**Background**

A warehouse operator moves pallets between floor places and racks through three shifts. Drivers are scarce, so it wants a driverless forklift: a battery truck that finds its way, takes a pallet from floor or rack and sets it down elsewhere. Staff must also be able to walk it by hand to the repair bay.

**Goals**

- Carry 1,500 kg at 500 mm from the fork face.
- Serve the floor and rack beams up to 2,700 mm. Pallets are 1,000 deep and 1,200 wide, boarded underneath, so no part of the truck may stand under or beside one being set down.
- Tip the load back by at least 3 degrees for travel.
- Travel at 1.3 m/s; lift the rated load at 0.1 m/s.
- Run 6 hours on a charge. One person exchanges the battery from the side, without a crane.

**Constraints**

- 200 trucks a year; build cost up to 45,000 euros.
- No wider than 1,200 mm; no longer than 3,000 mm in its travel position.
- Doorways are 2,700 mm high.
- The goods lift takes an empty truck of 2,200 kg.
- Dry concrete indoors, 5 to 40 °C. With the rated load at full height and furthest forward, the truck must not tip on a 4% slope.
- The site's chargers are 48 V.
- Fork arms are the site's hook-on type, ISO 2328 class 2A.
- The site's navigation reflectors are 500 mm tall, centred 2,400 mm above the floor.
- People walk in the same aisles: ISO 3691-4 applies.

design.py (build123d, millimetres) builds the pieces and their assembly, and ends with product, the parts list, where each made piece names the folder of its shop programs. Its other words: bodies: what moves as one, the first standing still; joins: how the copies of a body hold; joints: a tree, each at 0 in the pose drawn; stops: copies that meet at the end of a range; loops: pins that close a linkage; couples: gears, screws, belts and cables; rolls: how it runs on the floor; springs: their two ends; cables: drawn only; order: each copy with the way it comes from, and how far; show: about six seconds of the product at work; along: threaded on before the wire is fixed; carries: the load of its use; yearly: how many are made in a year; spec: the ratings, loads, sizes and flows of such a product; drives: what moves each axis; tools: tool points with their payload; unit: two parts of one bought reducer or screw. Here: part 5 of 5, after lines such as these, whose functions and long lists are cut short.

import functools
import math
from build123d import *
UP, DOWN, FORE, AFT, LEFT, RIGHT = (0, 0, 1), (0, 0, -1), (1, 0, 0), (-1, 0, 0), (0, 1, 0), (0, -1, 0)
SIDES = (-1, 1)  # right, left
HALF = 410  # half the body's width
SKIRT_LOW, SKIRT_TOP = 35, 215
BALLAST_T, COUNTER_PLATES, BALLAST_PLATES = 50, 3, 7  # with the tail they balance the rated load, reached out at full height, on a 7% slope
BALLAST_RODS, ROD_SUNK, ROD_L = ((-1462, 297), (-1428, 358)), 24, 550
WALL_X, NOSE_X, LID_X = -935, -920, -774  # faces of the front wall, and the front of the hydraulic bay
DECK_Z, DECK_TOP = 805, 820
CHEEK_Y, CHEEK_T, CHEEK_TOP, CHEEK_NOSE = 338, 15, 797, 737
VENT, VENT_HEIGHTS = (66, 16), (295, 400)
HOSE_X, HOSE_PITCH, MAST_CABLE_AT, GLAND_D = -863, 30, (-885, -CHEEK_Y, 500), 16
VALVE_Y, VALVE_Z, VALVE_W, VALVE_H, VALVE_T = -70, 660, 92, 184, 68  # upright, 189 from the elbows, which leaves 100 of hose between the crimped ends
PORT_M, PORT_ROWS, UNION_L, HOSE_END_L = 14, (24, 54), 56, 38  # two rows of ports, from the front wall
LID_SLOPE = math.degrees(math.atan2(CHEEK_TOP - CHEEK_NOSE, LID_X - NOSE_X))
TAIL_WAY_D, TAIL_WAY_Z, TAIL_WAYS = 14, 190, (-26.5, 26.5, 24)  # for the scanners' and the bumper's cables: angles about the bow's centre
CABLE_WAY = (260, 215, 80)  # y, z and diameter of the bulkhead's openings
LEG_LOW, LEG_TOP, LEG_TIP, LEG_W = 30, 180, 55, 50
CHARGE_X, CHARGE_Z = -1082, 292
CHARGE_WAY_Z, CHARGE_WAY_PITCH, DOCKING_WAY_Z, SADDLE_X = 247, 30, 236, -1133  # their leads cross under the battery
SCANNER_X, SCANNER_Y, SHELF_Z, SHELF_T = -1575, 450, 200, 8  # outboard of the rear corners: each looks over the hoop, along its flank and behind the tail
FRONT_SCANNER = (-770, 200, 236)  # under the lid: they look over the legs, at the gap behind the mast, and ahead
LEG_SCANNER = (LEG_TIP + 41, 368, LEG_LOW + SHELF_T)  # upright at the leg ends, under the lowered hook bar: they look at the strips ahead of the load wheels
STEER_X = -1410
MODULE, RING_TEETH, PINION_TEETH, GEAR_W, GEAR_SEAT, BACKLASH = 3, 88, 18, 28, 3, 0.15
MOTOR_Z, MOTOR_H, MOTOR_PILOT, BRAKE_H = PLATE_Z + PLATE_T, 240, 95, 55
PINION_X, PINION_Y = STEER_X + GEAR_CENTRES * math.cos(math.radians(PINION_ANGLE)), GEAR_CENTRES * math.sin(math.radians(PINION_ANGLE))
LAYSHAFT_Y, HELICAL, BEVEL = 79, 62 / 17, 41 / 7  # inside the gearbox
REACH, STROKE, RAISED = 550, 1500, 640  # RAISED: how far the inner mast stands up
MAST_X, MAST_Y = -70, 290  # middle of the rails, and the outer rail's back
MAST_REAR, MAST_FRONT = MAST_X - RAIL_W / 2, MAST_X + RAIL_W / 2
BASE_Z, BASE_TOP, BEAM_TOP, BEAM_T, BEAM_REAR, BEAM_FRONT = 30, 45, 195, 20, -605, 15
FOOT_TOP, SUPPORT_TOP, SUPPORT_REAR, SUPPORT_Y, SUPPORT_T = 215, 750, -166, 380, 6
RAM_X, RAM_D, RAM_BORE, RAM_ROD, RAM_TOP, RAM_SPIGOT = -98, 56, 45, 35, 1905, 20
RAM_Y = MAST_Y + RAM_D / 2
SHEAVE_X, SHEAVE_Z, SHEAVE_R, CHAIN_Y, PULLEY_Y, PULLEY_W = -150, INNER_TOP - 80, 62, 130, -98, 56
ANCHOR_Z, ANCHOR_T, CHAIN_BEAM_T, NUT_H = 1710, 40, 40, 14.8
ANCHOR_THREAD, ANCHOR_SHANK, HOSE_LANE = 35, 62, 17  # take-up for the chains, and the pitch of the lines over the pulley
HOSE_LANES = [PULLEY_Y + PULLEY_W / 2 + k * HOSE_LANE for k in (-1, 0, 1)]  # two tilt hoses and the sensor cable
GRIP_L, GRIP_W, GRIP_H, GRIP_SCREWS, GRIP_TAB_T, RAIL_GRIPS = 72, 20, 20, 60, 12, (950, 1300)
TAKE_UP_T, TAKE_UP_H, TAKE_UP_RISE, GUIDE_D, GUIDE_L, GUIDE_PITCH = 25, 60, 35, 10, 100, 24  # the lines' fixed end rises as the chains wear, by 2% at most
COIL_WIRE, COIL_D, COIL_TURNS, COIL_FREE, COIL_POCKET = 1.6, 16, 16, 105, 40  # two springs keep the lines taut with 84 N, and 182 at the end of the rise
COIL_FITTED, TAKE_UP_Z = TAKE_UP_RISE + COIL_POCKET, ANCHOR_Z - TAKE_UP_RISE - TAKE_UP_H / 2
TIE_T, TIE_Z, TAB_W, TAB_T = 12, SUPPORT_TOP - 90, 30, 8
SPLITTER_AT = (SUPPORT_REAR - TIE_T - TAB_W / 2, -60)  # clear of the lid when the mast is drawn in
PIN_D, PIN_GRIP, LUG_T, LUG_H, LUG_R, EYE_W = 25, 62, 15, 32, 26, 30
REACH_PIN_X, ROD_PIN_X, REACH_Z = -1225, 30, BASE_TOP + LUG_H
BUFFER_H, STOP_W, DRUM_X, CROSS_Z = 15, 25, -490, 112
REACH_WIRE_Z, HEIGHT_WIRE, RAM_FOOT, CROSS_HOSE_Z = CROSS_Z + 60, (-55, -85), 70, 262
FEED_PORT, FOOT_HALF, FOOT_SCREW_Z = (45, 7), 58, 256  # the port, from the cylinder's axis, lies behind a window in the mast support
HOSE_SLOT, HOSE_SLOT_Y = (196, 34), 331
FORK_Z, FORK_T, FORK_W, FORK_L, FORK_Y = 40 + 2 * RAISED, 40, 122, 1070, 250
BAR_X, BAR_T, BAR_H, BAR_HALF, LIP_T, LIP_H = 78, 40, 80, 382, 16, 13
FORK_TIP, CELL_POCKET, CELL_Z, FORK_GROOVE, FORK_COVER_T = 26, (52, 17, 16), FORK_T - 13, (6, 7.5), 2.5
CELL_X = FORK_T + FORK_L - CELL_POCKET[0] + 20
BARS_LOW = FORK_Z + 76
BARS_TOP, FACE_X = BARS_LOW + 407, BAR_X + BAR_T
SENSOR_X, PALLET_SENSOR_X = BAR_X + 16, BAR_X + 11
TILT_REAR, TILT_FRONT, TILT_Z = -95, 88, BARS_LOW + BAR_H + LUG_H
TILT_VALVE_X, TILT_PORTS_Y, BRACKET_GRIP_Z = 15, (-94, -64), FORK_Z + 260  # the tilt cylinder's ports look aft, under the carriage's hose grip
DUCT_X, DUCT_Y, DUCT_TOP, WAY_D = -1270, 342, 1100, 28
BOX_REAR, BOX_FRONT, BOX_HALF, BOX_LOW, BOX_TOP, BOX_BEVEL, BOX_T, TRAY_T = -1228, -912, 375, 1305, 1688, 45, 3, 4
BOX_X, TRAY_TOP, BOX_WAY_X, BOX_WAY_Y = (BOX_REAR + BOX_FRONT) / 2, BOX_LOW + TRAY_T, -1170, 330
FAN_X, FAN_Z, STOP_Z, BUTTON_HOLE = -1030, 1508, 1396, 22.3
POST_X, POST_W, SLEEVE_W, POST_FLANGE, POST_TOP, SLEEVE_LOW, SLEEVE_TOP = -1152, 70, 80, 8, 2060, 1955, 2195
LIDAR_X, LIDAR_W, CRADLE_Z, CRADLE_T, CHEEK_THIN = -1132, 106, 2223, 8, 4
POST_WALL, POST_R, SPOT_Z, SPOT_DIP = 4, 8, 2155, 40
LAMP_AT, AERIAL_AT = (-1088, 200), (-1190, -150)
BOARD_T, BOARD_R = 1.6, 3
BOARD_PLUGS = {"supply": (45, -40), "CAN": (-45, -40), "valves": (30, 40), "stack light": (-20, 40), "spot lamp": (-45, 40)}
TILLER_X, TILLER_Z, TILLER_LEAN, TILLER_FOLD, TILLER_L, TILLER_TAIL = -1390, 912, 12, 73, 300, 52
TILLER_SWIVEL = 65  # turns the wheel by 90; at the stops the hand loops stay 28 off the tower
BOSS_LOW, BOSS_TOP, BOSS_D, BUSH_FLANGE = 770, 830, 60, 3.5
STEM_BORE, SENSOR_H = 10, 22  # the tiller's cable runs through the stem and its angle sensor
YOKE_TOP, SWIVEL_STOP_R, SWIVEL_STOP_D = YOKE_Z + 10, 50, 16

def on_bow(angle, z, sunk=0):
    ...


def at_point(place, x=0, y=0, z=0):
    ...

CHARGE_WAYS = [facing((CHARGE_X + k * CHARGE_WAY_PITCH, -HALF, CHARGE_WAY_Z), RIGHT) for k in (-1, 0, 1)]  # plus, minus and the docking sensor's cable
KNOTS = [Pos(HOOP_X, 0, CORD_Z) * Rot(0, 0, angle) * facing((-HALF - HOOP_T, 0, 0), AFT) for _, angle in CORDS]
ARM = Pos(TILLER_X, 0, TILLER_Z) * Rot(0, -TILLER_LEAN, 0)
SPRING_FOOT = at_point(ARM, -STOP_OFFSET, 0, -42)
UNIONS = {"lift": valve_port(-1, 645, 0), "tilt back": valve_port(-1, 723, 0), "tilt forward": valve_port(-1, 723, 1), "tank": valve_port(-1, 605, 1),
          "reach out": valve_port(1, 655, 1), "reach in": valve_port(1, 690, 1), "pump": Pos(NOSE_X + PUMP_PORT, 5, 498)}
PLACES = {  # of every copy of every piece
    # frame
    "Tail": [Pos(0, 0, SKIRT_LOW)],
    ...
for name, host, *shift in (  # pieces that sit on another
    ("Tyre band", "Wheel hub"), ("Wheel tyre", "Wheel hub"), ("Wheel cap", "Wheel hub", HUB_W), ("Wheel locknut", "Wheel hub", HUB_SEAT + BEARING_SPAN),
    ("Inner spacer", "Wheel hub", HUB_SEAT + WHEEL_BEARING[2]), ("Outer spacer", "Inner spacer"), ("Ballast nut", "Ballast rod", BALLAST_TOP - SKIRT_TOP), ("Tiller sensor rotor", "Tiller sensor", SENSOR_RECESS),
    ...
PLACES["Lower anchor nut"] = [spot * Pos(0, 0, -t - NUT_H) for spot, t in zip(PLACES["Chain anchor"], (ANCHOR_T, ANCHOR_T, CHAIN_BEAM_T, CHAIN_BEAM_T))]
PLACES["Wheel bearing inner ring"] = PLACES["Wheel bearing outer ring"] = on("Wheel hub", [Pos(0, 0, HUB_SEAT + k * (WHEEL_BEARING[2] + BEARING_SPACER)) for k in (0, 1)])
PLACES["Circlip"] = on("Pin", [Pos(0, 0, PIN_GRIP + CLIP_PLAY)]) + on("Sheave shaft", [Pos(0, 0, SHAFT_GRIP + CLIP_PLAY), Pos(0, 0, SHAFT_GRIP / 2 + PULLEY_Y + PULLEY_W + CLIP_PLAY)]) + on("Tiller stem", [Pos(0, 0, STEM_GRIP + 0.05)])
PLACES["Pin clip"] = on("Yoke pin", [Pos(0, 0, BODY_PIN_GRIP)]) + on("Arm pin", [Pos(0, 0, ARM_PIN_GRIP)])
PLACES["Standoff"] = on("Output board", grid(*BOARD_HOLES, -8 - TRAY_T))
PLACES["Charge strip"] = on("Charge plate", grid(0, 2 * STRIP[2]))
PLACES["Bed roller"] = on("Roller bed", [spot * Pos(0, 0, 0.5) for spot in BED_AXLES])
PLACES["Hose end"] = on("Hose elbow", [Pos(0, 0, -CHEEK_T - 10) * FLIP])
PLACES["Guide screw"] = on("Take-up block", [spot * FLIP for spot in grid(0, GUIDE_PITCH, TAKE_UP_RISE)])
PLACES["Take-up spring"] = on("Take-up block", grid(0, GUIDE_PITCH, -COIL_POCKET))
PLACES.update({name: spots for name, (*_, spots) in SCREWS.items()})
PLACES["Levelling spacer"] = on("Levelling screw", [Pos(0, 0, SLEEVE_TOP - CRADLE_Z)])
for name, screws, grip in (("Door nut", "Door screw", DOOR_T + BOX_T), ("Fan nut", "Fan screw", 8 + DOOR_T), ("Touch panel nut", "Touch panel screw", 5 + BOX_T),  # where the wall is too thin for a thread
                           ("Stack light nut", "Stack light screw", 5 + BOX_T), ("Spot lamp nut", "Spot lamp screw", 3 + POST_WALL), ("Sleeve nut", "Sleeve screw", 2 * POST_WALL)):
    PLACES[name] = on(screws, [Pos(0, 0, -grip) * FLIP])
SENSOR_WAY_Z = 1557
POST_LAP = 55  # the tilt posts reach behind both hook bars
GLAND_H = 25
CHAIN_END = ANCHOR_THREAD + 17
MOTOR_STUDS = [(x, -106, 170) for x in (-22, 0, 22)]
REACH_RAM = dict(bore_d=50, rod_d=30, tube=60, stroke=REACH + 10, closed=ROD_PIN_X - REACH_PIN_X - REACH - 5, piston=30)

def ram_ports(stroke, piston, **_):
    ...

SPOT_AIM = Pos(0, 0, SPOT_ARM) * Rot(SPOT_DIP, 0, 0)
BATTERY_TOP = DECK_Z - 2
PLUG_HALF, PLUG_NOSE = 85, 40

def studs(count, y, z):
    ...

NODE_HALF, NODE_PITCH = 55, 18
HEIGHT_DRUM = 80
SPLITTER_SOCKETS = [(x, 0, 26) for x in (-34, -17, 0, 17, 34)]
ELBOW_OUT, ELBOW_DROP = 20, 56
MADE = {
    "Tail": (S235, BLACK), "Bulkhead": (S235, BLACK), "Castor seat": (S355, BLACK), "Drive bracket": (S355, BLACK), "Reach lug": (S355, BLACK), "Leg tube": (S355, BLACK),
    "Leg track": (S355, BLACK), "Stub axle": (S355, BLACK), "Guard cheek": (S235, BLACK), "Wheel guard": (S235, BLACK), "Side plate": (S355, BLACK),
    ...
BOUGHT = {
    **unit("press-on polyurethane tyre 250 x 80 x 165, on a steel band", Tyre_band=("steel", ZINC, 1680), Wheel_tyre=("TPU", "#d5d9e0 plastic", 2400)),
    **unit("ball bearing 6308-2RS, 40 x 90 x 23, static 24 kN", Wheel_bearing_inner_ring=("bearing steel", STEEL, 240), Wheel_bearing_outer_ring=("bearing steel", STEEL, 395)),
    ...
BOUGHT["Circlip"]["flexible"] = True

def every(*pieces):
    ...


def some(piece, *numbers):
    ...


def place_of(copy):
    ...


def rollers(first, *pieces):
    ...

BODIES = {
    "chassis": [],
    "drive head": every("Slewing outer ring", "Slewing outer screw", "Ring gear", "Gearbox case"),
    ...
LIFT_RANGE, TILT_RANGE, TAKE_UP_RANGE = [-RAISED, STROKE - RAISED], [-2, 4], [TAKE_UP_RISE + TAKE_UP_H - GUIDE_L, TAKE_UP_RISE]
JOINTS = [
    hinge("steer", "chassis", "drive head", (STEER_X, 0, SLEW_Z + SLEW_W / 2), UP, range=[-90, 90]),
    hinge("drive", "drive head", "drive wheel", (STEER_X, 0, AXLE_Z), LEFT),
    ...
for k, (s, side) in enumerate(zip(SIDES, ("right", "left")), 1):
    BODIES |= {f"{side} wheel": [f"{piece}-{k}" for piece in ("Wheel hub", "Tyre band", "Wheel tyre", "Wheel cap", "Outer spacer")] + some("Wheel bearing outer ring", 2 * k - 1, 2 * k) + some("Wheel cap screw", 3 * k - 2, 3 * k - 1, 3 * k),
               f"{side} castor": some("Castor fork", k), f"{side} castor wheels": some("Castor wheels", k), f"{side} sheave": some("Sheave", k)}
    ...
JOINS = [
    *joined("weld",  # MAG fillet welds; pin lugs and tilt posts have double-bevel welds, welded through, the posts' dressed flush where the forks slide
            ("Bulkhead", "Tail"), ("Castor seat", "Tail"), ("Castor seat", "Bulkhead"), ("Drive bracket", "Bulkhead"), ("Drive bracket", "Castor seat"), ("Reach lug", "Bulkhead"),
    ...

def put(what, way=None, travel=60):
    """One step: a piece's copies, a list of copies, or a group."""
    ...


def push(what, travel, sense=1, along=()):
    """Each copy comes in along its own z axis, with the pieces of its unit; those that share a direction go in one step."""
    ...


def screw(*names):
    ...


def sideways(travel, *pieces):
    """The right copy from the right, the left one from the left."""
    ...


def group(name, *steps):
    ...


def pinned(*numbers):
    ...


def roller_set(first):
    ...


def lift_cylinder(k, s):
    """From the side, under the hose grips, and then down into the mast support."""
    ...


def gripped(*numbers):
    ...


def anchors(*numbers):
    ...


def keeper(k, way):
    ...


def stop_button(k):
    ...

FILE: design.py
ORDER = [step for part in (  # each weldment is painted before anything is fitted to it; cables, hoses and chains are laid as their ends go in
    # frame
    put("Tail"), put("Bulkhead", UP, 200), put("Castor seat", UP, 70), put("Drive bracket", UP, 60), put("Reach lug", FORE, 70),
    *[part for k, way in ((1, RIGHT), (2, LEFT)) for part in (
        group(f"leg {k}", put(some("Leg tube", k)), put(some("Stub axle", k), way, 55), put(some("Leg track", k), (0, -way[1], 0), 20), put(some("Track screw", k, k + 2, k + 4), way, 62),
              put(some("Guard cheek", k), UP, 20), put(some("Wheel guard", k), way, 20), put(some("Leg shelf", k), FORE, 20)), put(f"@leg {k}", FORE, 50))],
    put("Battery floor", FORE, 50), put("Side plate", RIGHT, 30), put("Open side plate", LEFT, 30), put("Front wall", UP, 50), put("Hose cheek", UP, 50), put("Plain cheek", UP, 50), put("Cover tab", AFT, 30), put("Scanner shelf", AFT, 40), put("Front shelf", FORE, 60),
    put("Upright seat", UP, 20), put("Stability foot", DOWN, 26),
    push("Cable plug", 26), push("Charge lead plug", 12), push("Bulkhead grommet", 56), push("Cable saddle", 20), screw("Saddle screw"), put(every("Roller bed", "Bed roller"), UP, 80), screw("Bed screw"),
    put(some("Scanner", 3, 4), FORE, 100), put(some("Scanner screw", 5, 6, 7, 8), UP, 18),
    # wheels
    *[part for k, way in ((1, RIGHT), (2, LEFT)) for part in (
        group(f"wheel {k}", put(some("Wheel hub", k)), put(some("Tyre band", k) + some("Wheel tyre", k), way, 85), push(some("Wheel bearing outer ring", 2 * k - 1), 80, along=["Wheel bearing inner ring"]),
              push(some("Outer spacer", k), 56), push(some("Inner spacer", k), 56), push(some("Wheel bearing outer ring", 2 * k), 40, along=["Wheel bearing inner ring"])), put(f"@wheel {k}", way, 95))],
    push("Wheel locknut", 40), push("Wheel cap", 25), screw("Wheel cap screw"), push("Castor plate", 130, -1, along=["Castor fork", "Castor wheels"]), screw("Castor screw"),
    # drive unit
    group("gearbox", put(every("Gearbox case", "Gearbox input", "Gearbox layshaft", "Gearbox output")), put("Drive wheel", RIGHT, 90), screw("Wheel bolt"), put("Ring gear", UP, 30),
          put(every("Slewing inner ring", "Slewing outer ring"), UP, 30), screw("Slewing outer screw"), put("Slewing spacer", UP, 10)),
    group("steering motor", put(every("Steering gearmotor", "Steering shaft")), put("Steering pinion", DOWN, 32), put("Pinion washer", DOWN, 10), screw("Pinion screw")),
    group("drive unit", put("@gearbox"), put("Drive plate", UP, 70), screw("Slewing inner screw"), put("@steering motor", UP, 95), screw("Gearmotor screw"), put(every("Traction stator", "Traction rotor"), UP, 120), screw("Motor screw"),
          put(every("Brake body", "Brake disc"), UP, 80), screw("Brake screw"), put("Motor encoder", UP, 25), screw("Encoder screw")),
    *[push(piece, 40) for piece in ("Traction controller", "Pump controller", "Steering controller", "Converter", "Main contactor", "Precharge resistor", "Control fuse", "Steering fuse", "Charge contactor", "Fuse holder", "Charge fuse")],
    screw("Controller screw", "Panel screw"), push("Ballast rod", ROD_SUNK + 2), *[put([copy], UP, ROD_L) for copy in every("Counterweight")],
    put("@drive unit", UP, 830), screw("Drive plate screw"), put("Safety node", UP, 150), screw("Node screw"),
    *[put(some("Ballast plate", 2 * k + 1, 2 * k + 2), UP, ROD_L - k * BALLAST_T) for k in range(BALLAST_PLATES)], push("Ballast nut", 30),
    # reach carriage and outer mast
    group("reach carriage", put("Base plate"), sideways(30, "Side beam"), put("Cross member", UP, 70), put("Outer rail", UP, 160), put(some("Pin lug", 1, 2), UP, 20), sideways(20, "Foot plate"), put("Mast support", RIGHT, 20), put("Plain mast support", LEFT, 20),
          put("Lower tie", AFT, 20), put("Splitter tab", AFT, 20), put("Tie cheek", AFT, 20), put("Anchor bar", AFT, 60), put("Grip tab", AFT, 20), push(rollers(1, "Roller stub"), 18), roller_set(1), push(rollers(1, "Buffer stud"), 16, along=["Buffer"]),
          put("Reach encoder", UP, 20), screw("Reach encoder screw"), put("Height encoder", UP, 20), screw("Height encoder screw"), push(["Splitter-1"], 20), push(some("Splitter screw", 1, 2), 14), anchors(1, 2), push("Hose grommet", 12),
          group("take-up", put("Take-up block"), push("Take-up spring", COIL_POCKET + 5)), put("@take-up", DOWN, 20), push("Guide screw", GUIDE_L + 15), gripped(1, 2, 3),
          *[lift_cylinder(k, s) for k, s in enumerate(SIDES, 1)], screw("Cylinder foot screw"), sideways(65, "Cylinder strap"), screw("Strap screw")),
    push(some("Reach stop", 1, 2), 40), push(some("Reach stop screw", 1, 2, 3, 4), 62),
    push(["Wire screw-1"], 12), put(every("Reach barrel", "Reach rod"), FORE, 1330), pinned(1),
    put("@reach carriage", FORE, 650), push(some("Reach stop", 3, 4), 40), push(some("Reach stop screw", 5, 6, 7, 8), 62), pinned(2),
    # fork carriage and inner mast
    group("tilt frame", put(["Hook bar-1"]), put("End post", UP, 20), put("Tilt post", UP, POST_LAP + 20), put(["Hook bar-2"], UP, POST_LAP + 20), put("Pivot lug", AFT, 20), push("Pallet sensor", 20), push("Tilt sensor", 20), screw("Pallet sensor screw", "Tilt sensor screw")),
    group("fork carriage", put("Chain beam"), sideways(20, "Roller plate"), put("Carriage tie", FORE, 70), put("Hose bracket", LEFT, 20), put(some("Pin lug", 3, 4), UP, 20), push(rollers(9, "Roller stub"), 18), push("Pivot bush", 25), roller_set(9), anchors(3, 4), push(["Wire screw-2"], 12),
          put(every("Tilt barrel", "Tilt rod"), FORE, 260), pinned(3), push(some("Port union", 8, 9), 14), gripped(4), put("@tilt frame", FORE, 90), pinned(4, 5, 6), put(["Splitter-2"], FORE, 40), push(some("Splitter screw", 3, 4), 14)),
    group("inner mast", put("Top beam"), put("Inner rail", DOWN, 20), put("Inner tie", AFT, 20), put("Sheave lug", DOWN, 20), push(rollers(5, "Roller stub"), 18), roller_set(5),
          *[put(some("Sheave bearing", k) + some("Sheave", k), AFT, 120) for k in (1, 2)], put("Hose pulley", AFT, 120), put("Sheave shaft", RIGHT, 340), put(["Circlip-7"], LEFT, 6), put(["Circlip-8"], UP, 25), put("@fork carriage", DOWN, 1100)),
    put("@inner mast", UP, 1300), screw("Rod bolt"),
    # hydraulics
    push("Hose elbow", 40), push("Elbow nut", 20, -1), push("Hose end", 10), push("Hose clamp", 20), screw("Hose clamp screw"), push("Cable gland", 10),
    group("power unit", put("Pump block"), put("Pump motor", LEFT, 20), put("Oil tank", RIGHT, 20), screw("Pump tie screw")), put("@power unit", FORE, 160), screw("Pump screw"), push(["Port union-7"], 14),
    group("valves", put("Valve block"), push("Port elbow", 14), push("Pressure sensor", 14), push(some("Port union", 1, 2, 3, 4, 5, 6), 14)), put("@valves", FORE, 160), push("Valve screw", 200),
    # tower
    *[part for k, way in ((1, LEFT), (2, RIGHT)) for part in (group(f"upright {k}", put(some("Upright", k)), put(some("Upright sole", k), DOWN, 20), put(some("Upright pad", k), UP, 20), put(some("Cable duct", k), way, 20)), put(f"@upright {k}", UP, 30))],
    screw("Upright screw"),
    group("box tray", put("Box tray"), push("Tray grommet", 10), put("Standoff", DOWN, 15), put("Output board", UP, 20), screw("Board screw"), put("Computer", UP, 50), screw("Computer screw"), put("DIN rail", UP, 20), screw("DIN rail screw"),
          put("Safety relay", LEFT, 215), put("Radio", LEFT, 160), put("Terminal block", LEFT, 100)),
    put("@box tray", UP, 30), screw("Tray screw"),
    group("box back", put("Box back"), push("Touch panel nut", 6)),
    group("box hood", put("Box hood"), push("Door nut", 6), push("Stack light nut", 6), put("Roof beam", DOWN, 20), put("Box front", FORE, 20), put("@box back", AFT, 20), put("Aerial", UP, 20), put("Aerial nut", DOWN, 16),
          push("Key switch", 50), push("Key switch nut", 48, -1), push("Reset button", 50), push("Reset button nut", 48, -1), push("Touch panel", 40), screw("Touch panel screw")),
    put("@box hood", UP, 130), screw("Hood screw"),
    *[part for k, way in ((1, RIGHT), (2, LEFT)) for part in (
        group(f"door {k}", put(some("Box door", k)), push(some("Fan nut", *range(4 * k - 3, 4 * k + 1)), 6), push(some("Filter fan", k), 55), push(some("Fan screw", *range(4 * k - 3, 4 * k + 1)), 14), push(some("Stop legend", k), 10), stop_button(k)), put(f"@door {k}", way, 60))],
    screw("Door screw"),
    group("post", put("Post"), push("Sleeve nut", 10), put("Post flange", DOWN, 20)), put("@post", UP, 20), screw("Post screw"),
    group("lidar", put("Lidar plate"), put("Lidar cheek", UP, 20), put(every("Lidar", "Lidar window", "Lidar shield"), UP, 130), screw("Lidar screw")),
    group("post head", put("Post sleeve"), push("Spot lamp nut", 6), put("Post head", UP, 20), push("Spot lamp grommet", 10), put("Levelling spacer", UP, 10), put("@lidar", UP, 20), screw("Levelling screw"), put("Spot lamp stirrup", AFT, 20), screw("Spot lamp screw"),
          put(every("Spot lamp", "Spot lamp lens"), AFT, 90)),
    put("@post head", UP, 120), screw("Sleeve screw"), put(every("Stack light", "Stack light green", "Stack light top"), UP, 20), screw("Stack light screw"),
    # tiller: its plate goes in, and comes out, under the standing tower
    group("tiller arm", put("Tiller arm"), push("Tiller head", 60, along=["Belly button"]), screw("Tiller head screw"), put(every("Gas spring tube", "Gas spring rod"), AFT, 70), put("Arm pin", RIGHT, 60), put(["Pin clip-4"], AFT, 12)),
    group("yoke", put("Yoke floor"), put("Tiller stem", DOWN, 15), put("Yoke cheek", UP, 20), put("Swivel stop", DOWN, 15)),
    group("top plate", put("Top plate"), put("Tiller boss", UP, 55), push("Tiller bush", 22), put("@yoke", UP, 85), put(["Circlip-9"], DOWN, 8), put(every("Tiller sensor", "Tiller sensor rotor"), DOWN, 25), screw("Tiller sensor screw")),
    put("@top plate", UP, 100), screw("Top plate screw"),
    # covers
    put("Rear cover", AFT, 360), screw("Cover screw"), put("Rear cap", AFT, 300), push("Cap washer", 5), screw("Cap screw"),
    put("@tiller arm", UP, 130), put("Yoke pin", RIGHT, 75), put(some("Pin clip", 1, 2, 3), AFT, 12),
    put(every("Charge plate", "Charge strip", "Docking sensor"), RIGHT, 20), screw("Charge plate screw"),
    put("Battery socket", UP, 20), screw("Plug screw"),  # its leads are bolted to the fuse while the lid is off
    group("front lid", put("Front lid"), sideways(10, "Lid wing"), put("Lid grommet", at_point(Rot(0, LID_SLOPE, 0), -1), 60), stop_button(3)), put("@front lid", FORE, 160), screw("Lid screw"),
    # guards, forks and backrest
    put(some("Scanner", 1, 2), AFT, 100), put(some("Scanner screw", 1, 2, 3, 4), UP, 18), put(some("Scanner", 5, 6), FORE, 100), put(some("Scanner screw", 9, 10, 11, 12), DOWN, 18), push("Bumper switch", 20), screw("Bumper switch screw"), put("Hoop", AFT, 260), push("Hoop clamp", 15), screw("Hoop screw"),
    *[part for k, way in ((1, RIGHT), (2, LEFT)) for part in (put(some("Fork", k), way, 210), put(some("Fork latch", k), UP, 60))],  # a latch stays in its fork, and is only lifted as that slides on
    push("Fork photocell", 20), screw("Photocell screw"), put(some("Fork cable cover", 1, 3), RIGHT, 6), put(some("Fork cable cover", 2, 4), LEFT, 6),
    group("backrest", put(["Backrest post-1"]), put("Backrest rail", LEFT, 20), put(["Backrest post-2"], LEFT, 20), put("Backrest sheet", FORE, 20)), put("@backrest", FORE, 70), screw("Backrest bolt", "Backrest screw"),
    # the battery goes in last, as it is changed: it rolls in from the left, off a trolley, and the gate and keeper press it against the far buffer
    keeper(1, RIGHT), put("Battery", LEFT, 2 * HALF + 20), keeper(2, LEFT), group("gate", put("Battery gate"), push(some("Buffer stud", 7, 8), 16, along=["Buffer"])), put("@gate", LEFT, 30), screw("Gate screw"),
    put("Battery plug", RIGHT, PLUG_NOSE + 5),
) for step in part]

# 48 V, 171 A rated, 409 peak: battery > 350 A plug, which is pulled by hand to isolate the truck > 250 A fuse > first and second main contactor > pump and traction controllers, on 50 mm2; > 40 A fuse > steering controller, on 6 mm2.
#   The first contactor closes, the resistor across the second charges the controllers at 2.2 A for 2 s, then the second closes. A mirror contact that shows a weld bars the start.
#   The charge plate feeds in behind the main fuse through the charge contactor and a 125 A fuse, so that its strips are dead until the truck has docked.
#   The battery's lead runs through the plug's auxiliary contacts. Its CAN pair joins the controllers' bus at the steering controller, and gives the computer the state of charge, cell voltages,
#   temperatures and the current that it may take or give; on its warning the truck sets the load down and parks. Its pilot contact lies in the charge contactor's coil, and ends the charge by itself.
# 24 V, 16 A: main fuse > 15 A fuse > converter > fused terminals > computer, radio, safety relay and its node, output board, fans, and the controllers' logic through the CAN cable.
#   The converter runs only while its remote-on pair, which its 48 V side feeds, is bridged: by the key's 60 V pole, and for 30 s after key-off by the computer's hold relay. Off, it draws 1 mA.
# 5 V, 0.1 A: the output board's own step-down regulator.
#   traction motor, 75 A, 225 peak: traction controller, three phases of 25 mm2. Encoder and thermistor: the same controller's plug. Brake (1.7 A) and the encoder's second channel: safety node.
#   steering servo, 13 A, 26 peak, and its encoder: steering controller, hybrid cable. Tiller sensor: the same controller's plug. Tiller head: safety node.
#   pump motor, 75 A, 150 peak: pump controller, three phases of 25 mm2. Docking sensor and charge contactor's coil: the same controller's plug.
#   valve coils, six of 0.8 A: output board's protected switches, valve cable; their common plus runs through the safety relay. Stack light and spot lamp: output board, a cable each.
#   reach and height encoders, tilt sensor, pallet sensor: mast cable (24 V and CAN) and two splitters, to the safety relay and on to the computer.
#   lidar, touch panel, radio: computer, a cable each. Controllers and output board: computer, CAN.
#   three stop buttons, three bumper switches in series, two rear scanners, the key's 24 V poles, reset button: safety relay. Two front scanners, each with a leg scanner linked to it, pressure sensor, both main contactors: safety node, on one cable to the relay.
# A stop button or the bumper opens both contactors, the controllers' enable, the brake's feed and the valves' common, until the reset button is pressed.
#   A scanner opens the enable, the brake's feed and the valves' common too, with the contactors shut: the truck stands, and the seat valves shut, so that a load stops sinking.
#   Its field follows speed, steering angle and reach: the rear pair's takes in the tail and both flanks, the front pair's the gap behind the mast and the way ahead, the leg pair's the strips ahead of the load wheels.
#   The relay holds the truck to 0.3 m/s with the mast out, with the forks over 500 mm, and where a load or a rack hides the way ahead.
#   With the key at manual and the tiller pulled down, scanners and bumper are muted; the belly switch and the stop buttons act, and the truck walks at 1 m/s.
#   The pressure sensor stops the lift at 110% of the rated load, and the lowering when the chains go slack and the carriage's own weight leaves the cylinders.
SHEATH, WIRE = "black rubber", "steel"


def cable(d, *route, finish=SHEATH):
    """A route is corners, which are rounded; a (point, direction) is passed as it is; a body's name carries what follows."""
    stations, body = [], "chassis"
    for item in route:
        if isinstance(item, str):
            body = item
        else:
            stations.append((body, *map(Vector, item)) if len(item) == 2 else (body, Vector(item), None))
    through = []
    for k, (body, point, way) in enumerate(stations):
        before, after = point - stations[max(k - 1, 0)][1], stations[min(k + 1, len(stations) - 1)][1] - point
        if way or not before.length or not after.length:
            through.append((body, point, way or before + after))
            continue
        shares = [leg.length * (0.49 if 0 < n < len(stations) - 1 and not stations[n][2] else 0.95) for leg, n in ((before, k - 1), (after, k + 1))]
        reach = min(max(4 * d * math.tan(math.radians(before.get_angle(after) / 2)), d), *shares)
        through += [(body, point - before.normalized() * reach, before), (body, point + after.normalized() * reach, after)]
    return {"d": d, "finish": finish, "through": [[body, [round(v, 1) for v in point], [round(v, 3) for v in way.normalized()]] for body, point, way in through]}


def lead_from(piece, x, y, z, out, copy=1):
    """A point on a piece's face, and the first corner, straight out from it."""
    return [at_point(PLACES[piece][copy - 1], x, y, z + step) for step in (0, out)]


def stud(piece, k, out=48):
    """U, V, W, B- and B+ of a controller, counted from the truck's middle."""
    height, sense = 120 if piece == "Steering controller" else 190, -1 if piece == "Pump controller" else 1
    return lead_from(piece, *studs(5, 36 - height / 2, 68)[::sense][k], out)


def signal(piece, x, out=26):
    return lead_from(piece, x, (60 if piece == "Steering controller" else 95) - 38, 70, out)


PLUG_H = 8.6  # of the board's sockets


def plug(name, out=110):
    return lead_from("Output board", *BOARD_PLUGS[name], BOARD_T + PLUG_H, out - PLUG_H)


def socket(copy, k, out=24):
    return lead_from("Splitter", *SPLITTER_SOCKETS[k][:2], 36, out, copy)


def tower(s, lane, top):
    """From behind the controllers up an upright's duct into the box."""
    dx, dy = ((-8, 0), (1, 9), (1, -9), (9, 0), (1, 0), (8, -8))[lane]
    y, way = s * (DUCT_Y + dy), s * (BOX_WAY_Y + dy)
    return [(DUCT_X + dx, y, 778), (DUCT_X + dx, y, 1130), (BOX_WAY_X + dx, way, 1240), (BOX_WAY_X + dx, way, top)]


def under_floor(s, lane, front, rear):
    """Aft under the battery and through the bulkhead, in a ring of lanes or in its middle."""
    r, angle = (0, 0) if lane is None else (25, math.radians(40 * lane))
    y, z = s * CABLE_WAY[0] + r * math.cos(angle), CABLE_WAY[1] + r * math.sin(angle)
    return [(front, y, z), (rear, y, z)]


def flank(s, x, lane, top):
    """Up outside the controllers, and on up the tower."""
    return [(x, s * 320, 205), (x, s * 385, 295), (x, s * 385, 778), *tower(s, lane, top)]


def node(s, k, out=50):
    """A socket at the safety node's right or left end, counted from below."""
    return [at_point(PLACES["Safety node"][0], -s * (NODE_HALF + 10 + step), (k - 1.5) * NODE_PITCH, 20) for step in (0, out)]


def to_node(s, x, k, low=290, y=220):
    """Up inside the controllers."""
    return [(x, s * y, low), (x, s * y, node(s, k)[0][2]), *node(s, k)[::-1]]


def behind_motor(z):
    return [(-1400, 180, z), (-1520, 115, z), (-1520, -115, z), (-1400, -190, z)]


def over_sheave(y, low, carriage):
    rear, front = SHEAVE_X - SHEAVE_R, SHEAVE_X + SHEAVE_R
    return [((rear, y, low), UP), "inner mast", ((rear, y, SHEAVE_Z), UP), ((SHEAVE_X, y, SHEAVE_Z + SHEAVE_R), FORE), ((front, y, SHEAVE_Z), DOWN), "fork carriage", ((front, y, carriage), DOWN)]


def up_the_mast(k):
    """Line k, from the lower grip on the rail to the grip on the fork carriage; the step across, behind the ties, is the take-up's slack."""
    x, y, rear, step = MAST_REAR - GRIP_TAB_T - GRIP_H / 2, (k - 1) * HOSE_LANE - MAST_Y, SHEAVE_X - SHEAVE_R, 1530 - k * HOSE_LANE
    return [((x, y, RAIL_GRIPS[0] - GRIP_W), UP), ((x, y, RAIL_GRIPS[1] + GRIP_W), UP), ((rear, y, 1440), UP), (rear, y, step), (rear, HOSE_LANES[k], step),
            "hose take-up", ((rear, HOSE_LANES[k], TAKE_UP_Z - GRIP_W), UP), *over_sheave(HOSE_LANES[k], TAKE_UP_Z + GRIP_W, BRACKET_GRIP_Z - GRIP_W / 2)]


def hose_end(place, length=UNION_L, sense=1):
    """Where a hose leaves a fitting's sleeve, or with sense -1 enters it."""
    return (at_point(place, z=length), sense * (Vector(at_point(place, z=1)) - place.position))


def s_bend(start, end):
    """Two equal arcs between ends that point the same way."""
    a, b = Vector(start[0]), Vector(end[0])
    chord = (b - a).normalized()
    return [start, ((a + b) / 2, chord * 2 * chord.dot(Vector(start[1])) - Vector(start[1])), end]


HOSE_Y, SLOT_LANE = -CHEEK_Y - ELBOW_OUT, -HOSE_SLOT_Y - 4


def loop(start, fall, end, rise, aside=0):
    """The slack for the reach, from the cheek's front edge to the slot in the mast support."""
    return [((LID_X, HOSE_Y, start), (1, 0, -fall)), "reach carriage", ((SUPPORT_REAR, SLOT_LANE, end), (1, aside, rise))]


def clamped(k):
    return [(at_point(PLACES["Hose elbow"][k], 0, -drop, ELBOW_OUT), DOWN) for drop in (ELBOW_DROP, 102)]


def tilt_hose(k, start, fall, end, rise, x, leaves):
    return [*clamped(k + 1), *loop(start, fall, end, rise), (x, SLOT_LANE, end + rise * (x - SUPPORT_REAR)), ((x, SLOT_LANE, leaves), UP), *up_the_mast(k),
            ((SHEAVE_X + SHEAVE_R, HOSE_LANES[k], TILT_Z + 48), DOWN), "tilt barrel", hose_end(PLACES["Port union"][7 + k], sense=-1)]


def through_tail(angle):
    return [at_point(on_bow(angle, TAIL_WAY_Z, sunk)) for sunk in (-34, 190)]


def from_scanner(s, x, lane, top):
    return [(SCANNER_X - 25, s * (SCANNER_Y - 40), TAIL_WAY_Z), (SCANNER_X - 25, s * (SCANNER_Y - 70), TAIL_WAY_Z), *through_tail(s * TAIL_WAYS[0]), (-1412, s * 318, 180), *flank(s, x, lane, top)]


def from_front_scanner(s, lane, x, k):
    (x0, y, z), run = FRONT_SCANNER, under_floor(s, lane, -1160, x)
    return [(x0 - 40, s * y, z - 13), (-1000, s * y, run[0][2]), *run, *to_node(s, x, k)]


def from_leg_scanner(s, top):
    """Aft inside the leg, and up through its top beside the hydraulic bay."""
    (x, _, z), y = LEG_SCANNER, s * (HALF - LEG_W / 2)
    return [(x - 40, y, z + 13), (HOSE_X, y, z + 13), (HOSE_X, y, top)]


def to_photocell(s, k, z):
    """Across the carriage, and down the groove in the fork's inner flank."""
    flank_y = FORK_Y - FORK_W / 2
    x, y = FACE_X + FORK_T / 2, s * (flank_y + FORK_GROOVE[1] - 2.5)
    return [*socket(2, k, z - BARS_LOW - BAR_H - 36), (SENSOR_X, s * (flank_y - 14), z), (x, s * (flank_y - 10), FORK_Z + 215), (x, y, FORK_Z + 170), (x, y, FORK_Z + CELL_Z), (FACE_X + CELL_X - 18, y, FORK_Z + CELL_Z)]


def contactor(k, x, out=44):
    """x = -18 is its inlet, 18 its outlet."""
    return lead_from("Main contactor", x, 25, 72, out, k)


FUSE_IN, FUSE_OUT = [at_point(PLACES["Fuse holder"][0], x, 0, 38) for x in (-35, 35)]
RELAY, RADIO, TERMINALS = [lambda x, y, out, piece=piece, z=z: lead_from(piece, x, y, z, out) for piece, z in (("Safety relay", 115), ("Radio", 105), ("Terminal block", 52))]
COMPUTER_SIDE = PLACES["Computer"][0].position.Y + 115
REACH_PORTS = [(REACH_PIN_X + x, REACH_RAM["tube"] / 2 + 10, REACH_Z) for x in ram_ports(**REACH_RAM)]
SOCKET_END, LEAD_Z = PLACES["Battery socket"][0].position.Y + PLUG_HALF, DECK_Z + 26
FOOT_PORT = (RAM_X - FEED_PORT[0], -RAM_Y - FEED_PORT[1], FOOT_TOP + RAM_FOOT + 6)


def computer(x, out, top):
    """A socket on the computer's left side."""
    return [(x, COMPUTER_SIDE, TRAY_TOP + 35), (x, COMPUTER_SIDE + out, TRAY_TOP + 35), (x, COMPUTER_SIDE + out, top)]


CABLES = [
    *[cable(16, "reach carriage", *over_sheave(s * CHAIN_Y, ANCHOR_Z + ANCHOR_T + CHAIN_END, TILT_Z - LUG_H + CHAIN_END), finish="blackened steel") for s in SIDES],
    # draw wires and the bumper's cords
    cable(1, lead_from("Wire screw", 0, 0, 5, 0)[0], "reach carriage", (DRUM_X - 80, 0, REACH_WIRE_Z), finish=WIRE),
    cable(1, "reach carriage", (*HEIGHT_WIRE, BASE_TOP + HEIGHT_DRUM), "fork carriage", lead_from("Wire screw", 0, 0, 5, 0, 2)[0], finish=WIRE),
    *[cable(2, at_point(switch, 0, -22, 56), at_point(knot), finish=WIRE) for switch, knot in zip(PLACES["Bumper switch"], KNOTS)],
    cable(4, (-1560, -320, SKIRT_LOW), (-1560, -320, 18), (-1595, -320, 3), finish="blackened steel"),  # a trailing chain leads static off the frame
    # hydraulic hoses, SAE 100R18 mast hose for 210 bar: DN6 is 12 across and bends to R32, DN8 is 14 and bends to R50
    cable(14, *s_bend(hose_end(UNIONS["pump"]), (at_point(PLACES["Port elbow"][0], 0, -ELBOW_DROP, ELBOW_OUT), UP))),
    cable(14, hose_end(UNIONS["tank"]), at_point(UNIONS["tank"], z=UNION_L + 58), at_point(UNIONS["tank"], 0, -55, UNION_L + 58)),
    *[cable(d, *s_bend(hose_end(UNIONS[port]), hose_end(end, HOSE_END_L, -1))) for d, port, end in zip((14, 12, 12), UNIONS, PLACES["Hose end"])],
    cable(12, hose_end(UNIONS["reach out"]), (-866, 60, 655), (-822, 120, 595), (-822, 312, 595), (-868, 312, 480), (-868, 312, 190), (REACH_PORTS[0][0], 190, 190), (REACH_PORTS[0][0], 190, REACH_Z), REACH_PORTS[0]),
    cable(12, hose_end(UNIONS["reach in"]), (-866, 60, 690), (-806, 130, 610), (-806, 312, 610), (-850, 312, 470), (-850, 312, 185), (-1150, 130, 185), (-1150, 92, REACH_Z), (REACH_PORTS[1][0], 92, REACH_Z), REACH_PORTS[1]),
    cable(14, *clamped(0), *loop(452, 0.85, 458, 0.2, -0.3), *s_bend(((-108, -358, 405), DOWN), ((*FOOT_PORT[:2], FOOT_PORT[2] + 20), DOWN)), (FOOT_PORT, DOWN)),
    cable(14, "reach carriage", (RAM_X - FOOT_HALF, -RAM_Y, CROSS_HOSE_Z), (-218, -RAM_Y, CROSS_HOSE_Z), (-218, RAM_Y, CROSS_HOSE_Z), (RAM_X - FOOT_HALF, RAM_Y, CROSS_HOSE_Z)),
    cable(12, *tilt_hose(0, 482, 1.2, 492, 1.1, -132, 810)), cable(12, *tilt_hose(1, 512, 0.95, 522, 0.8, -146, 740)),
    # 48 V, and the battery's lead
    *[cable(d, ((-1060 - 30 * k, -200 - 20 * k, BATTERY_TOP), (0.3, -0.7, 0.8)), ((-985 - 10 * k, -255 - 20 * k, LEAD_Z), FORE), "battery plug", ((-903 + 17 * k, SOCKET_END - 2 * PLUG_HALF, LEAD_Z), LEFT)) for k, d in ((-1, 6), (0, 14), (1, 14))],
    cable(6, (-911, SOCKET_END, LEAD_Z - 6), (-911, 66, LEAD_Z - 6), (-911, 66, 772), (-915, -297, 772), (-915, -297, 190), *under_floor(-1, 6, -980, -1310), (-1310, -320, 205), (-1310, -385, 295), (-1310, -385, 498),
          (-1337, -360, 498), *signal("Steering controller", 20, 17)[::-1]),  # CAN
    cable(4, (-911, SOCKET_END, LEAD_Z + 6), (-911, 84, LEAD_Z + 6), (-911, 84, 590), (-892, 125, 590), at_point(PLACES["Charge contactor"][0], -26, -22, 28)),  # charge pilot
    cable(14, (-894, SOCKET_END, LEAD_Z), (-894, 75, LEAD_Z), (-894, 75, FUSE_IN[2]), FUSE_IN),
    cable(14, FUSE_OUT, (-890, 279, FUSE_OUT[2]), (-900, 279, 600), *under_floor(1, 1, -900, -1364), *contactor(1, -18)[::-1]),
    cable(14, *contactor(1, 18), *contactor(2, -18)[::-1]), cable(14, *contactor(2, 18), *stud("Pump controller", 4)[::-1]),
    cable(4, *contactor(1, 18, 16), *lead_from("Precharge resistor", 18, 0, 30, 58)[::-1]),
    cable(4, *lead_from("Precharge resistor", -18, 0, 30, 55), (-1335, 372, 370), (-1335, 372, 600), *stud("Pump controller", 4, 17)[::-1]),
    cable(14, (-880, SOCKET_END, LEAD_Z), (-880, 75, LEAD_Z), (-880, 75, 545), (-880, 285, 545), *under_floor(1, 0, -882, -1386), *stud("Pump controller", 3, 68)[::-1]),
    *[cable(14, *stud("Pump controller", k), (-1366, y, z), *behind_motor(z), (-1366, -y, z), *stud("Traction controller", k)[::-1]) for k, y, z in ((3, 329, 704), (4, 355, 719))],
    cable(6, *stud("Traction controller", 3, 26), *stud("Steering controller", 3, 26)[::-1]),
    cable(6, *contactor(2, 18, 20), *lead_from("Steering fuse", -15, 0, 30, 62)[::-1]),
    cable(6, *lead_from("Steering fuse", 15, 0, 30, 55), (-1335, 200, 480), *behind_motor(445), (-1368, -235, 440), (-1368, -355, 440), *stud("Steering controller", 4, 50)[::-1]),
    cable(6, *stud("Steering controller", 3, 26), *lead_from("Converter", 30, 0, 52, 42)[::-1]),
    cable(6, *contactor(1, -18, 22), (-1344, 348, 470), (-1344, 348, 530), *lead_from("Control fuse", 15, 0, 30, 64)[::-1]),
    cable(6, *lead_from("Control fuse", -15, 0, 30, 45), (-1325, 360, 460), (-1325, 200, 460), *behind_motor(425), (-1330, -230, 410), (-1330, -357, 410), *lead_from("Converter", 54, 0, 52, 28)[::-1]),
    # charging
    cable(10, at_point(CHARGE_WAYS[0]), at_point(CHARGE_WAYS[0], z=-80), (SADDLE_X, -200, CHARGE_WAY_Z), (SADDLE_X, 300, CHARGE_WAY_Z), (-902, 300, CHARGE_WAY_Z), (-902, 300, 570), (-854, 300, 637), at_point(PLACES["Charge contactor"][0], 24, 25, 66)),
    cable(10, *lead_from("Charge contactor", -18, 25, 72, 30), *lead_from("Charge fuse", -30, 0, 44, 58)[::-1]),
    cable(10, *lead_from("Charge fuse", 30, 0, 44, 30), *lead_from("Fuse holder", 30, 0, 44, 30)[::-1]),
    cable(10, at_point(CHARGE_WAYS[1]), at_point(CHARGE_WAYS[1], z=-80), *under_floor(-1, 2, CHARGE_X, -1386), *stud("Traction controller", 3, 68)[::-1]),
    cable(4, at_point(PLACES["Charge contactor"][0], 26, -22, 28), (-892, 264, 590), *under_floor(1, 2, -892, -1287), (-1287, 220, 290), (-1287, 220, 745), (-1340, 235, 745), *signal("Pump controller", 16, 20)[::-1]),  # its coil
    cable(5, at_point(CHARGE_WAYS[2]), at_point(CHARGE_WAYS[2], z=-40), (-1060, -225, DOCKING_WAY_Z - 8), (SADDLE_X, -190, DOCKING_WAY_Z), (SADDLE_X, 200, DOCKING_WAY_Z), *under_floor(1, 3, -1160, -1275),
          (-1275, 220, 290), (-1275, 220, 752), (-1352, 235, 752), *signal("Pump controller", 8, 32)[::-1]),  # docking sensor
    # motors
    *[cable(10, *stud("Traction controller", k, 40 + 13 * k), (-1358 - 13 * k, -205, 605), (STEER_X + x, -160, MOTOR_Z + z), (STEER_X + x, y, MOTOR_Z + z)) for k, (x, y, z) in enumerate(MOTOR_STUDS[::-1])],
    *[cable(10, (-848, 192 - 22 * k, 514), (-848, 192 - 22 * k, 545 + 12 * k), (-864 + 13 * k, 270, 545 + 12 * k), (-864 + 13 * k, 270, 340), *under_floor(1, 4 + k, -864 + 13 * k, -1358 - 14 * k),
            (-1358 - 14 * k, 240, 540), *stud("Pump controller", k, 40 + 14 * k)[::-1]) for k in range(3)],
    cable(10, *stud("Steering controller", 1, 45), *behind_motor(490)[::-1], (PINION_X - 70, 205, 600), (PINION_X, 205, 600), (PINION_X, PINION_Y + 54, 600)),
    cable(5, *node(-1, 0), (-1330, -140, 670), (STEER_X, -140, 670), (STEER_X, -74, 670)),  # brake
    cable(5, *signal("Traction controller", -9, 75), (STEER_X, -160, 737), (STEER_X, -100, 705), (STEER_X, -29, 705)),  # encoder and thermistor
    cable(5, *node(-1, 3), (-1365, -70, 738), (STEER_X + 20, -21, 708)),
    # CAN with the controllers' logic supply and enable, and the tiller
    cable(6, *computer(-1140, 30, 1420), *tower(-1, 1, 1420)[::-1], (-1352, -351, 778), *signal("Traction controller", 18, 32)[::-1]),
    cable(6, *signal("Traction controller", 9, 20), (-1346, -372, 735), (-1346, -372, 512), *signal("Steering controller", 9, 34)[::-1]),
    cable(6, *signal("Traction controller", 0), (-1315, -170, 762), (-1315, 170, 762), *signal("Pump controller", 0, 44)[::-1]),
    cable(5, *lead_from("Safety node", 0, -20, 46, 20), (-1316, -190, 695), (-1316, -215, 735), *signal("Traction controller", -18, 18)[::-1]),
    cable(4, (TILLER_X + BOSS_D / 2, 0, 758), (-1330, 0, 758), (-1326, -170, 745), (-1326, -222, 660), (-1326, -222, 530), *signal("Steering controller", -18, 16)[::-1]),
    cable(6, "tiller", at_point(ARM, 14, 0, TILLER_L - 56), (at_point(ARM, 14, 0, 0), at_point(Rot(0, -TILLER_LEAN, 0), z=-1)), "tiller yoke", ((TILLER_X, 0, YOKE_TOP + 4), DOWN),
          "chassis", ((TILLER_X, 0, BOSS_LOW - SENSOR_H), DOWN), (TILLER_X, 0, 727), *lead_from("Safety node", 0, 20, 46, 50)[::-1]),
    # to the safety node: front scanners, pressure sensor, and the main contactors' coils and mirror contacts
    cable(5, *from_front_scanner(-1, 0, -1299, 1)), cable(5, *from_front_scanner(1, None, -1299, 0)),
    # leg scanners to the front scanners: the right one's goes in by the cheek's lower vent, clear of the hose loop
    cable(5, *from_leg_scanner(-1, VENT_HEIGHTS[0]), (HOSE_X, -297, VENT_HEIGHTS[0]), (HOSE_X, -297, 223), (HOSE_X, -222, 223), (-810, -222, 223)),
    cable(5, *from_leg_scanner(1, 223), (-752, HALF - LEG_W / 2, 223), (-752, 240, 223)),
    cable(5, *lead_from("Pressure sensor", 0, 0, 52, 40), (-912, -283, 605), *under_floor(-1, 4, -912, -1280), *to_node(-1, -1280, 2)),
    *[cable(5, *[at_point(PLACES["Main contactor"][k], x, -30, 28) for x in (26, 55)], *to_node(1, -1262, 2 - k, 405 + 100 * k, 220 - 12 * k)) for k in (0, 1)],
    # up the tower
    cable(8, *node(1, 3), (DUCT_X, 200, 785), *tower(1, 2, 1485), *RELAY(-14, 15, 61)[::-1]),
    cable(8, *lead_from("Converter", 6, 0, 52, 60), (-1362, -385, 380), (-1362, -385, 778), *tower(-1, 0, 1460), *TERMINALS(-10, -24, 99)[::-1]),
    cable(4, *lead_from("Converter", -18, 0, 52, 48), (-1350, -300, 392), (-1350, -385, 392), (-1350, -385, 765), *tower(-1, 5, 1544), *lead_from("Key switch", 5, 4, -45, -21)[::-1]),  # remote-on
    cable(5, *from_scanner(-1, -1376, 2, 1475), *RELAY(-28, -15, 51)[::-1]), cable(5, *from_scanner(1, -1365, 1, 1475), *RELAY(-28, 15, 51)[::-1]),
    *[cable(5, *[at_point(PLACES["Bumper switch"][k + n], x, 20, 22) for n, x in ((0, 20), (0, 50), (1, -50), (1, -20))]) for k in (0, 1)],
    cable(5, *[at_point(PLACES["Bumper switch"][2], 0, y, 22) for y in (40, 93)], *through_tail(TAIL_WAYS[2]), (-1400, -300, 190), *flank(-1, -1388, 3, 1485), *RELAY(-14, -15, 61)[::-1]),
    cable(5, *[at_point(PLACES["Stop button contacts"][2], 0, y, -35) for y in (19, 45)], (-790, 130, 660), (-790, 300, 650), (-790, 300, 500), (-828, 300, 330), *under_floor(1, 7, -828, -1350), *flank(1, -1350, 3, 1495), *RELAY(0, 15, 71)[::-1]),
    cable(9, (-824, VALVE_Y + 18, 639), (-824, 0, 639), (-790, 70, 635), (-790, 286, 630), (-790, 286, 500), (-838, 286, 330), *under_floor(1, 8, -838, -1335), *flank(1, -1335, 0, 1429), *plug("valves")[::-1]),
    # in the box
    cable(6, *TERMINALS(-10, -12, 30), (-1040, 193, 1391), (-1050, 60, 1391), *computer(-1050, 30, 1391)[::-1]),
    cable(6, *TERMINALS(-10, 0, 68), *plug("supply")[::-1]), cable(5, *computer(-1095, 24, 1429), *plug("CAN")[::-1]),
    cable(5, *RELAY(28, -15, 60), *lead_from("Output board", BOARD_PLUGS["valves"][0] + 11.4, BOARD_PLUGS["valves"][1], BOARD_T + PLUG_H, 157)[::-1]),  # the valves' common
    cable(5, *TERMINALS(10, -24, 100), *RELAY(28, 15, 37)[::-1]), cable(5, *TERMINALS(10, -12, 85), *RADIO(20, 0, 32)[::-1]),
    cable(5, *TERMINALS(10, 24, 100), (-1030, 290, 1470), (-1030, 290, FAN_Z), lead_from("Filter fan", 0, 0, -50, 0, 2)[0]),
    cable(5, *TERMINALS(10, 12, 147), (-1030, -280, FAN_Z), lead_from("Filter fan", 0, 0, -50, 0)[0]),
    cable(5, *TERMINALS(-10, 12, 179), *lead_from("Key switch", 0, 0, -45, -30)[::-1]),
    cable(5, *RELAY(0, -15, 106), *lead_from("Key switch", 5, -4, -45, -45)[::-1]), cable(5, *RELAY(0, 0, 86), *lead_from("Reset button", 0, 0, -45, -60)[::-1]),
    cable(4, *computer(-1105, 45, 1544), *lead_from("Key switch", -5, 4, -45, -78)[::-1]),  # the computer's hold relay
    cable(6, *computer(-1075, 36, 1455), *RELAY(-14, 0, 31)[::-1]),
    *[cable(5, *RELAY(14, 15 * s, 25), (FAN_X, s * 290, 1449), *lead_from("Stop button contacts", 0, 0, -47, -40, k)[::-1]) for k, s in enumerate(SIDES, 1)],
    cable(5, *computer(-1010, 24, 1445), *RADIO(-20, 0, 31)[::-1]), cable(3, *RADIO(0, 0, 200), *lead_from("Aerial", 0, 0, -14, -50)[::-1]),
    cable(6, *computer(-1155, 30, 1520), (-1194, -5, 1520)),  # touch panel
    cable(7, *computer(-1125, 30, 1560), (POST_X + 5, 0, 1640), (POST_X + 5, 0, CRADLE_Z + CRADLE_T)),  # lidar
    cable(5, *plug("spot lamp", 250), (POST_X - 5, 0, 1640), (POST_X - 5, 0, SPOT_Z - 30), (-1212, 0, SPOT_Z - 30), at_point(PLACES["Spot lamp"][0] * SPOT_AIM, 0, -48, 10)),
    cable(6, *plug("stack light", 200), (*LAMP_AT, 1620), (*LAMP_AT, BOX_TOP)),
    # to the mast and the forks
    cable(9, *RELAY(-28, 0, 41), *flank(-1, -1335, 4, 1465)[::-1], *under_floor(-1, 5, MAST_CABLE_AT[0], -1335)[::-1], (MAST_CABLE_AT[0], -284, MAST_CABLE_AT[2]), (at_point(PLACES["Cable gland"][0], z=-8), RIGHT),
          (at_point(PLACES["Cable gland"][0], z=GLAND_H), RIGHT), (at_point(PLACES["Cable gland"][0], 32, -21, GLAND_H + 36), (1, 0, -0.65)), *loop(418, 0.6, 432, 0.5, -0.35), ((-142, -367, 485), UP), (-142, -367, 790), (-185, -290, 790), *socket(1, 3, 94)[::-1]),
    cable(5, "reach carriage", *socket(1, 0, 40), (SPLITTER_AT[0], 25, TIE_Z + 76), (SPLITTER_AT[0], 25, 200), (DRUM_X + 120, 0, 200), (DRUM_X + 66, 0, 200)),
    cable(5, "reach carriage", *socket(1, 4, 40), (SPLITTER_AT[0], -135, TIE_Z + 76), (SPLITTER_AT[0], -135, 70), (-130, HEIGHT_WIRE[1], 70), (HEIGHT_WIRE[0] - 40, HEIGHT_WIRE[1], 70)),
    cable(7, "reach carriage", *socket(1, 2, 134), (SPLITTER_AT[0], HOSE_LANE - MAST_Y, 830), *up_the_mast(2), (SHEAVE_X + SHEAVE_R, HOSE_LANES[2], 1542), (-10, -70, 1542), (45, -105, 1590), "forks", *socket(2, 1, 78)[::-1]),
    cable(4, "forks", *socket(2, 4, 30), (66, -56, 1542), (66, -56, 1380), (PALLET_SENSOR_X, -44, 1380), at_point(PLACES["Pallet sensor"][0], 0, 22, 29)),
    cable(4, "forks", *socket(2, 2, 50), (SENSOR_X, 240, SENSOR_WAY_Z + 5), at_point(PLACES["Tilt sensor"][0], z=26)),
    cable(4, "forks", *to_photocell(-1, 0, 1545)), cable(4, "forks", *to_photocell(1, 3, SENSOR_WAY_Z)),
]

product = {
    "name": "Driverless reach stacker, 1,500 kg",
    "yearly": 200,
    "pieces": {**{name: {"folder": name.lower().replace(" ", "_").replace("-", "_"), "material": material, "finish": finish} for name, (material, finish) in MADE.items()}, **BOUGHT},
    "bodies": BODIES,
    "joins": JOINS,
    "joints": JOINTS,
    "stops": [
        {"joint": "reach", "at": -REACH, "between": ["Buffer-1", "Reach stop-1"]}, {"joint": "reach", "at": 0, "between": ["Buffer-3", "Reach stop-3"]},  # 5 mm further on, the piston bottoms
        *[{"joint": "lift", "at": end, "between": ["Lift rod-1", "Lift barrel-1"]} for end in LIFT_RANGE],
        *[{"joint": "hose take-up", "at": end, "between": ["Take-up block-1", other]} for end, other in zip(TAKE_UP_RANGE, ("Guide screw-1", "Anchor bar-1"))],
        *[{"joint": "tiller swivel", "at": end, "between": ["Swivel stop-1", "Top plate-1"]} for end in (-TILLER_SWIVEL, TILLER_SWIVEL)],
        {"joint": "tiller fold", "at": 0, "between": ["Tiller arm-1", "Yoke pin-2"]}, {"joint": "tiller fold", "at": TILLER_FOLD, "between": ["Tiller arm-1", "Yoke pin-3"]},
    ],
    "loops": [{"between": ["tilt rod", "forks"], "at": (TILT_FRONT, 0, TILT_Z), "axis": LEFT}, {"between": ["gas spring rod", "tiller yoke"], "at": SPRING_FOOT, "axis": LEFT}],
    "springs": [{"copy": copy, "from": ["hose take-up", at_point(place_of(copy))], "to": ["reach carriage", at_point(place_of(copy), z=COIL_FITTED)]} for copy in every("Take-up spring")],
    "couples": [
        {"follows": "steering pinion", "drive": "steer", "ratio": -RING_TEETH / PINION_TEETH, "between": ["Steering pinion-1", "Ring gear-1"]},
        {"follows": "layshaft", "drive": "drive", "ratio": BEVEL, "between": ["Gearbox layshaft-1", "Gearbox output-1"], "unit": True},
        {"follows": "traction rotor", "drive": "layshaft", "ratio": -HELICAL, "between": ["Gearbox input-1", "Gearbox layshaft-1"], "unit": True},
        {"follows": "carriage", "drive": "lift", "ratio": 1, "cable": True},
    ],

    "drives": [
        {"joint": "drive", "by": ["Traction stator-1", "Traction rotor-1"], "rated": 200, "peak": 600, "speed": 690, "brake": True, "with": "steer"},  # 10.2 N m x 21.4 x 0.92; 1.5 m/s; the motor is fixed, so steering turns its rotor too
        {"joint": "steer", "by": ["Steering gearmotor-1", "Steering shaft-1"], "rated": 330, "peak": 660, "speed": 60},  # 1.6 N m x 50 x 88/18 x 0.85
        # the cylinders have no brakes: shut seat valves hold them
        {"joint": "reach", "by": ["Reach barrel-1", "Reach rod-1"], "rated": 12000, "peak": 20000, "speed": 100, "brake": True},  # the rod side, at 95 and 160 bar
        {"joint": "lift", "by": ["Lift barrel-1", "Lift rod-1"], "rated": 41000, "peak": 42900, "speed": 61, "brake": True},  # two 45 bores at 130 bar, and at their own relief of 135; 11.7 l/min, 123 mm/s at the forks
        {"joint": "tilt", "by": ["Tilt barrel-1", "Tilt rod-1"], "rated": 12700, "peak": 15600, "speed": 2, "brake": True},  # a 70 bore at 130 and 160 bar, on a lever of 254
    ],
    "tools": [{"on": "Fork-1", "at": (FACE_X + FORK_T + 500, 0, FORK_Z + FORK_T), "payload_kg": 1500}],
    "carries": [{"on": ["Fork-1", "Fork-2"], "newtons": 14715}],
    "rolls": {"along": FORE, "wheels": [["drive", "Drive wheel-1"], ["right wheel", "Wheel tyre-1"], ["left wheel", "Wheel tyre-2"], ["right castor wheels", "Castor wheels-1"], ["left castor wheels", "Castor wheels-2"]]},
    "cables": CABLES,
    "order": ORDER,
    "show": [
        {"move": {"lift": 40, "tilt": 4}, "seconds": 0.8}, {"move": {"reach": -REACH}, "seconds": 1}, {"move": {"lift": -470, "roll": -700}, "seconds": 1.3},
        {"move": {"steer": 80}, "seconds": 0.5}, {"move": {"steer": 0}, "seconds": 0.5}, {"move": {"lift": LIFT_RANGE[1], "roll": 0}, "seconds": 1.8}, {"move": {"reach": 0, "tilt": 0}, "seconds": 1},
    ],
    "spec": {"grams": 1900000, "volts": 48, "run_hours": 6},
}
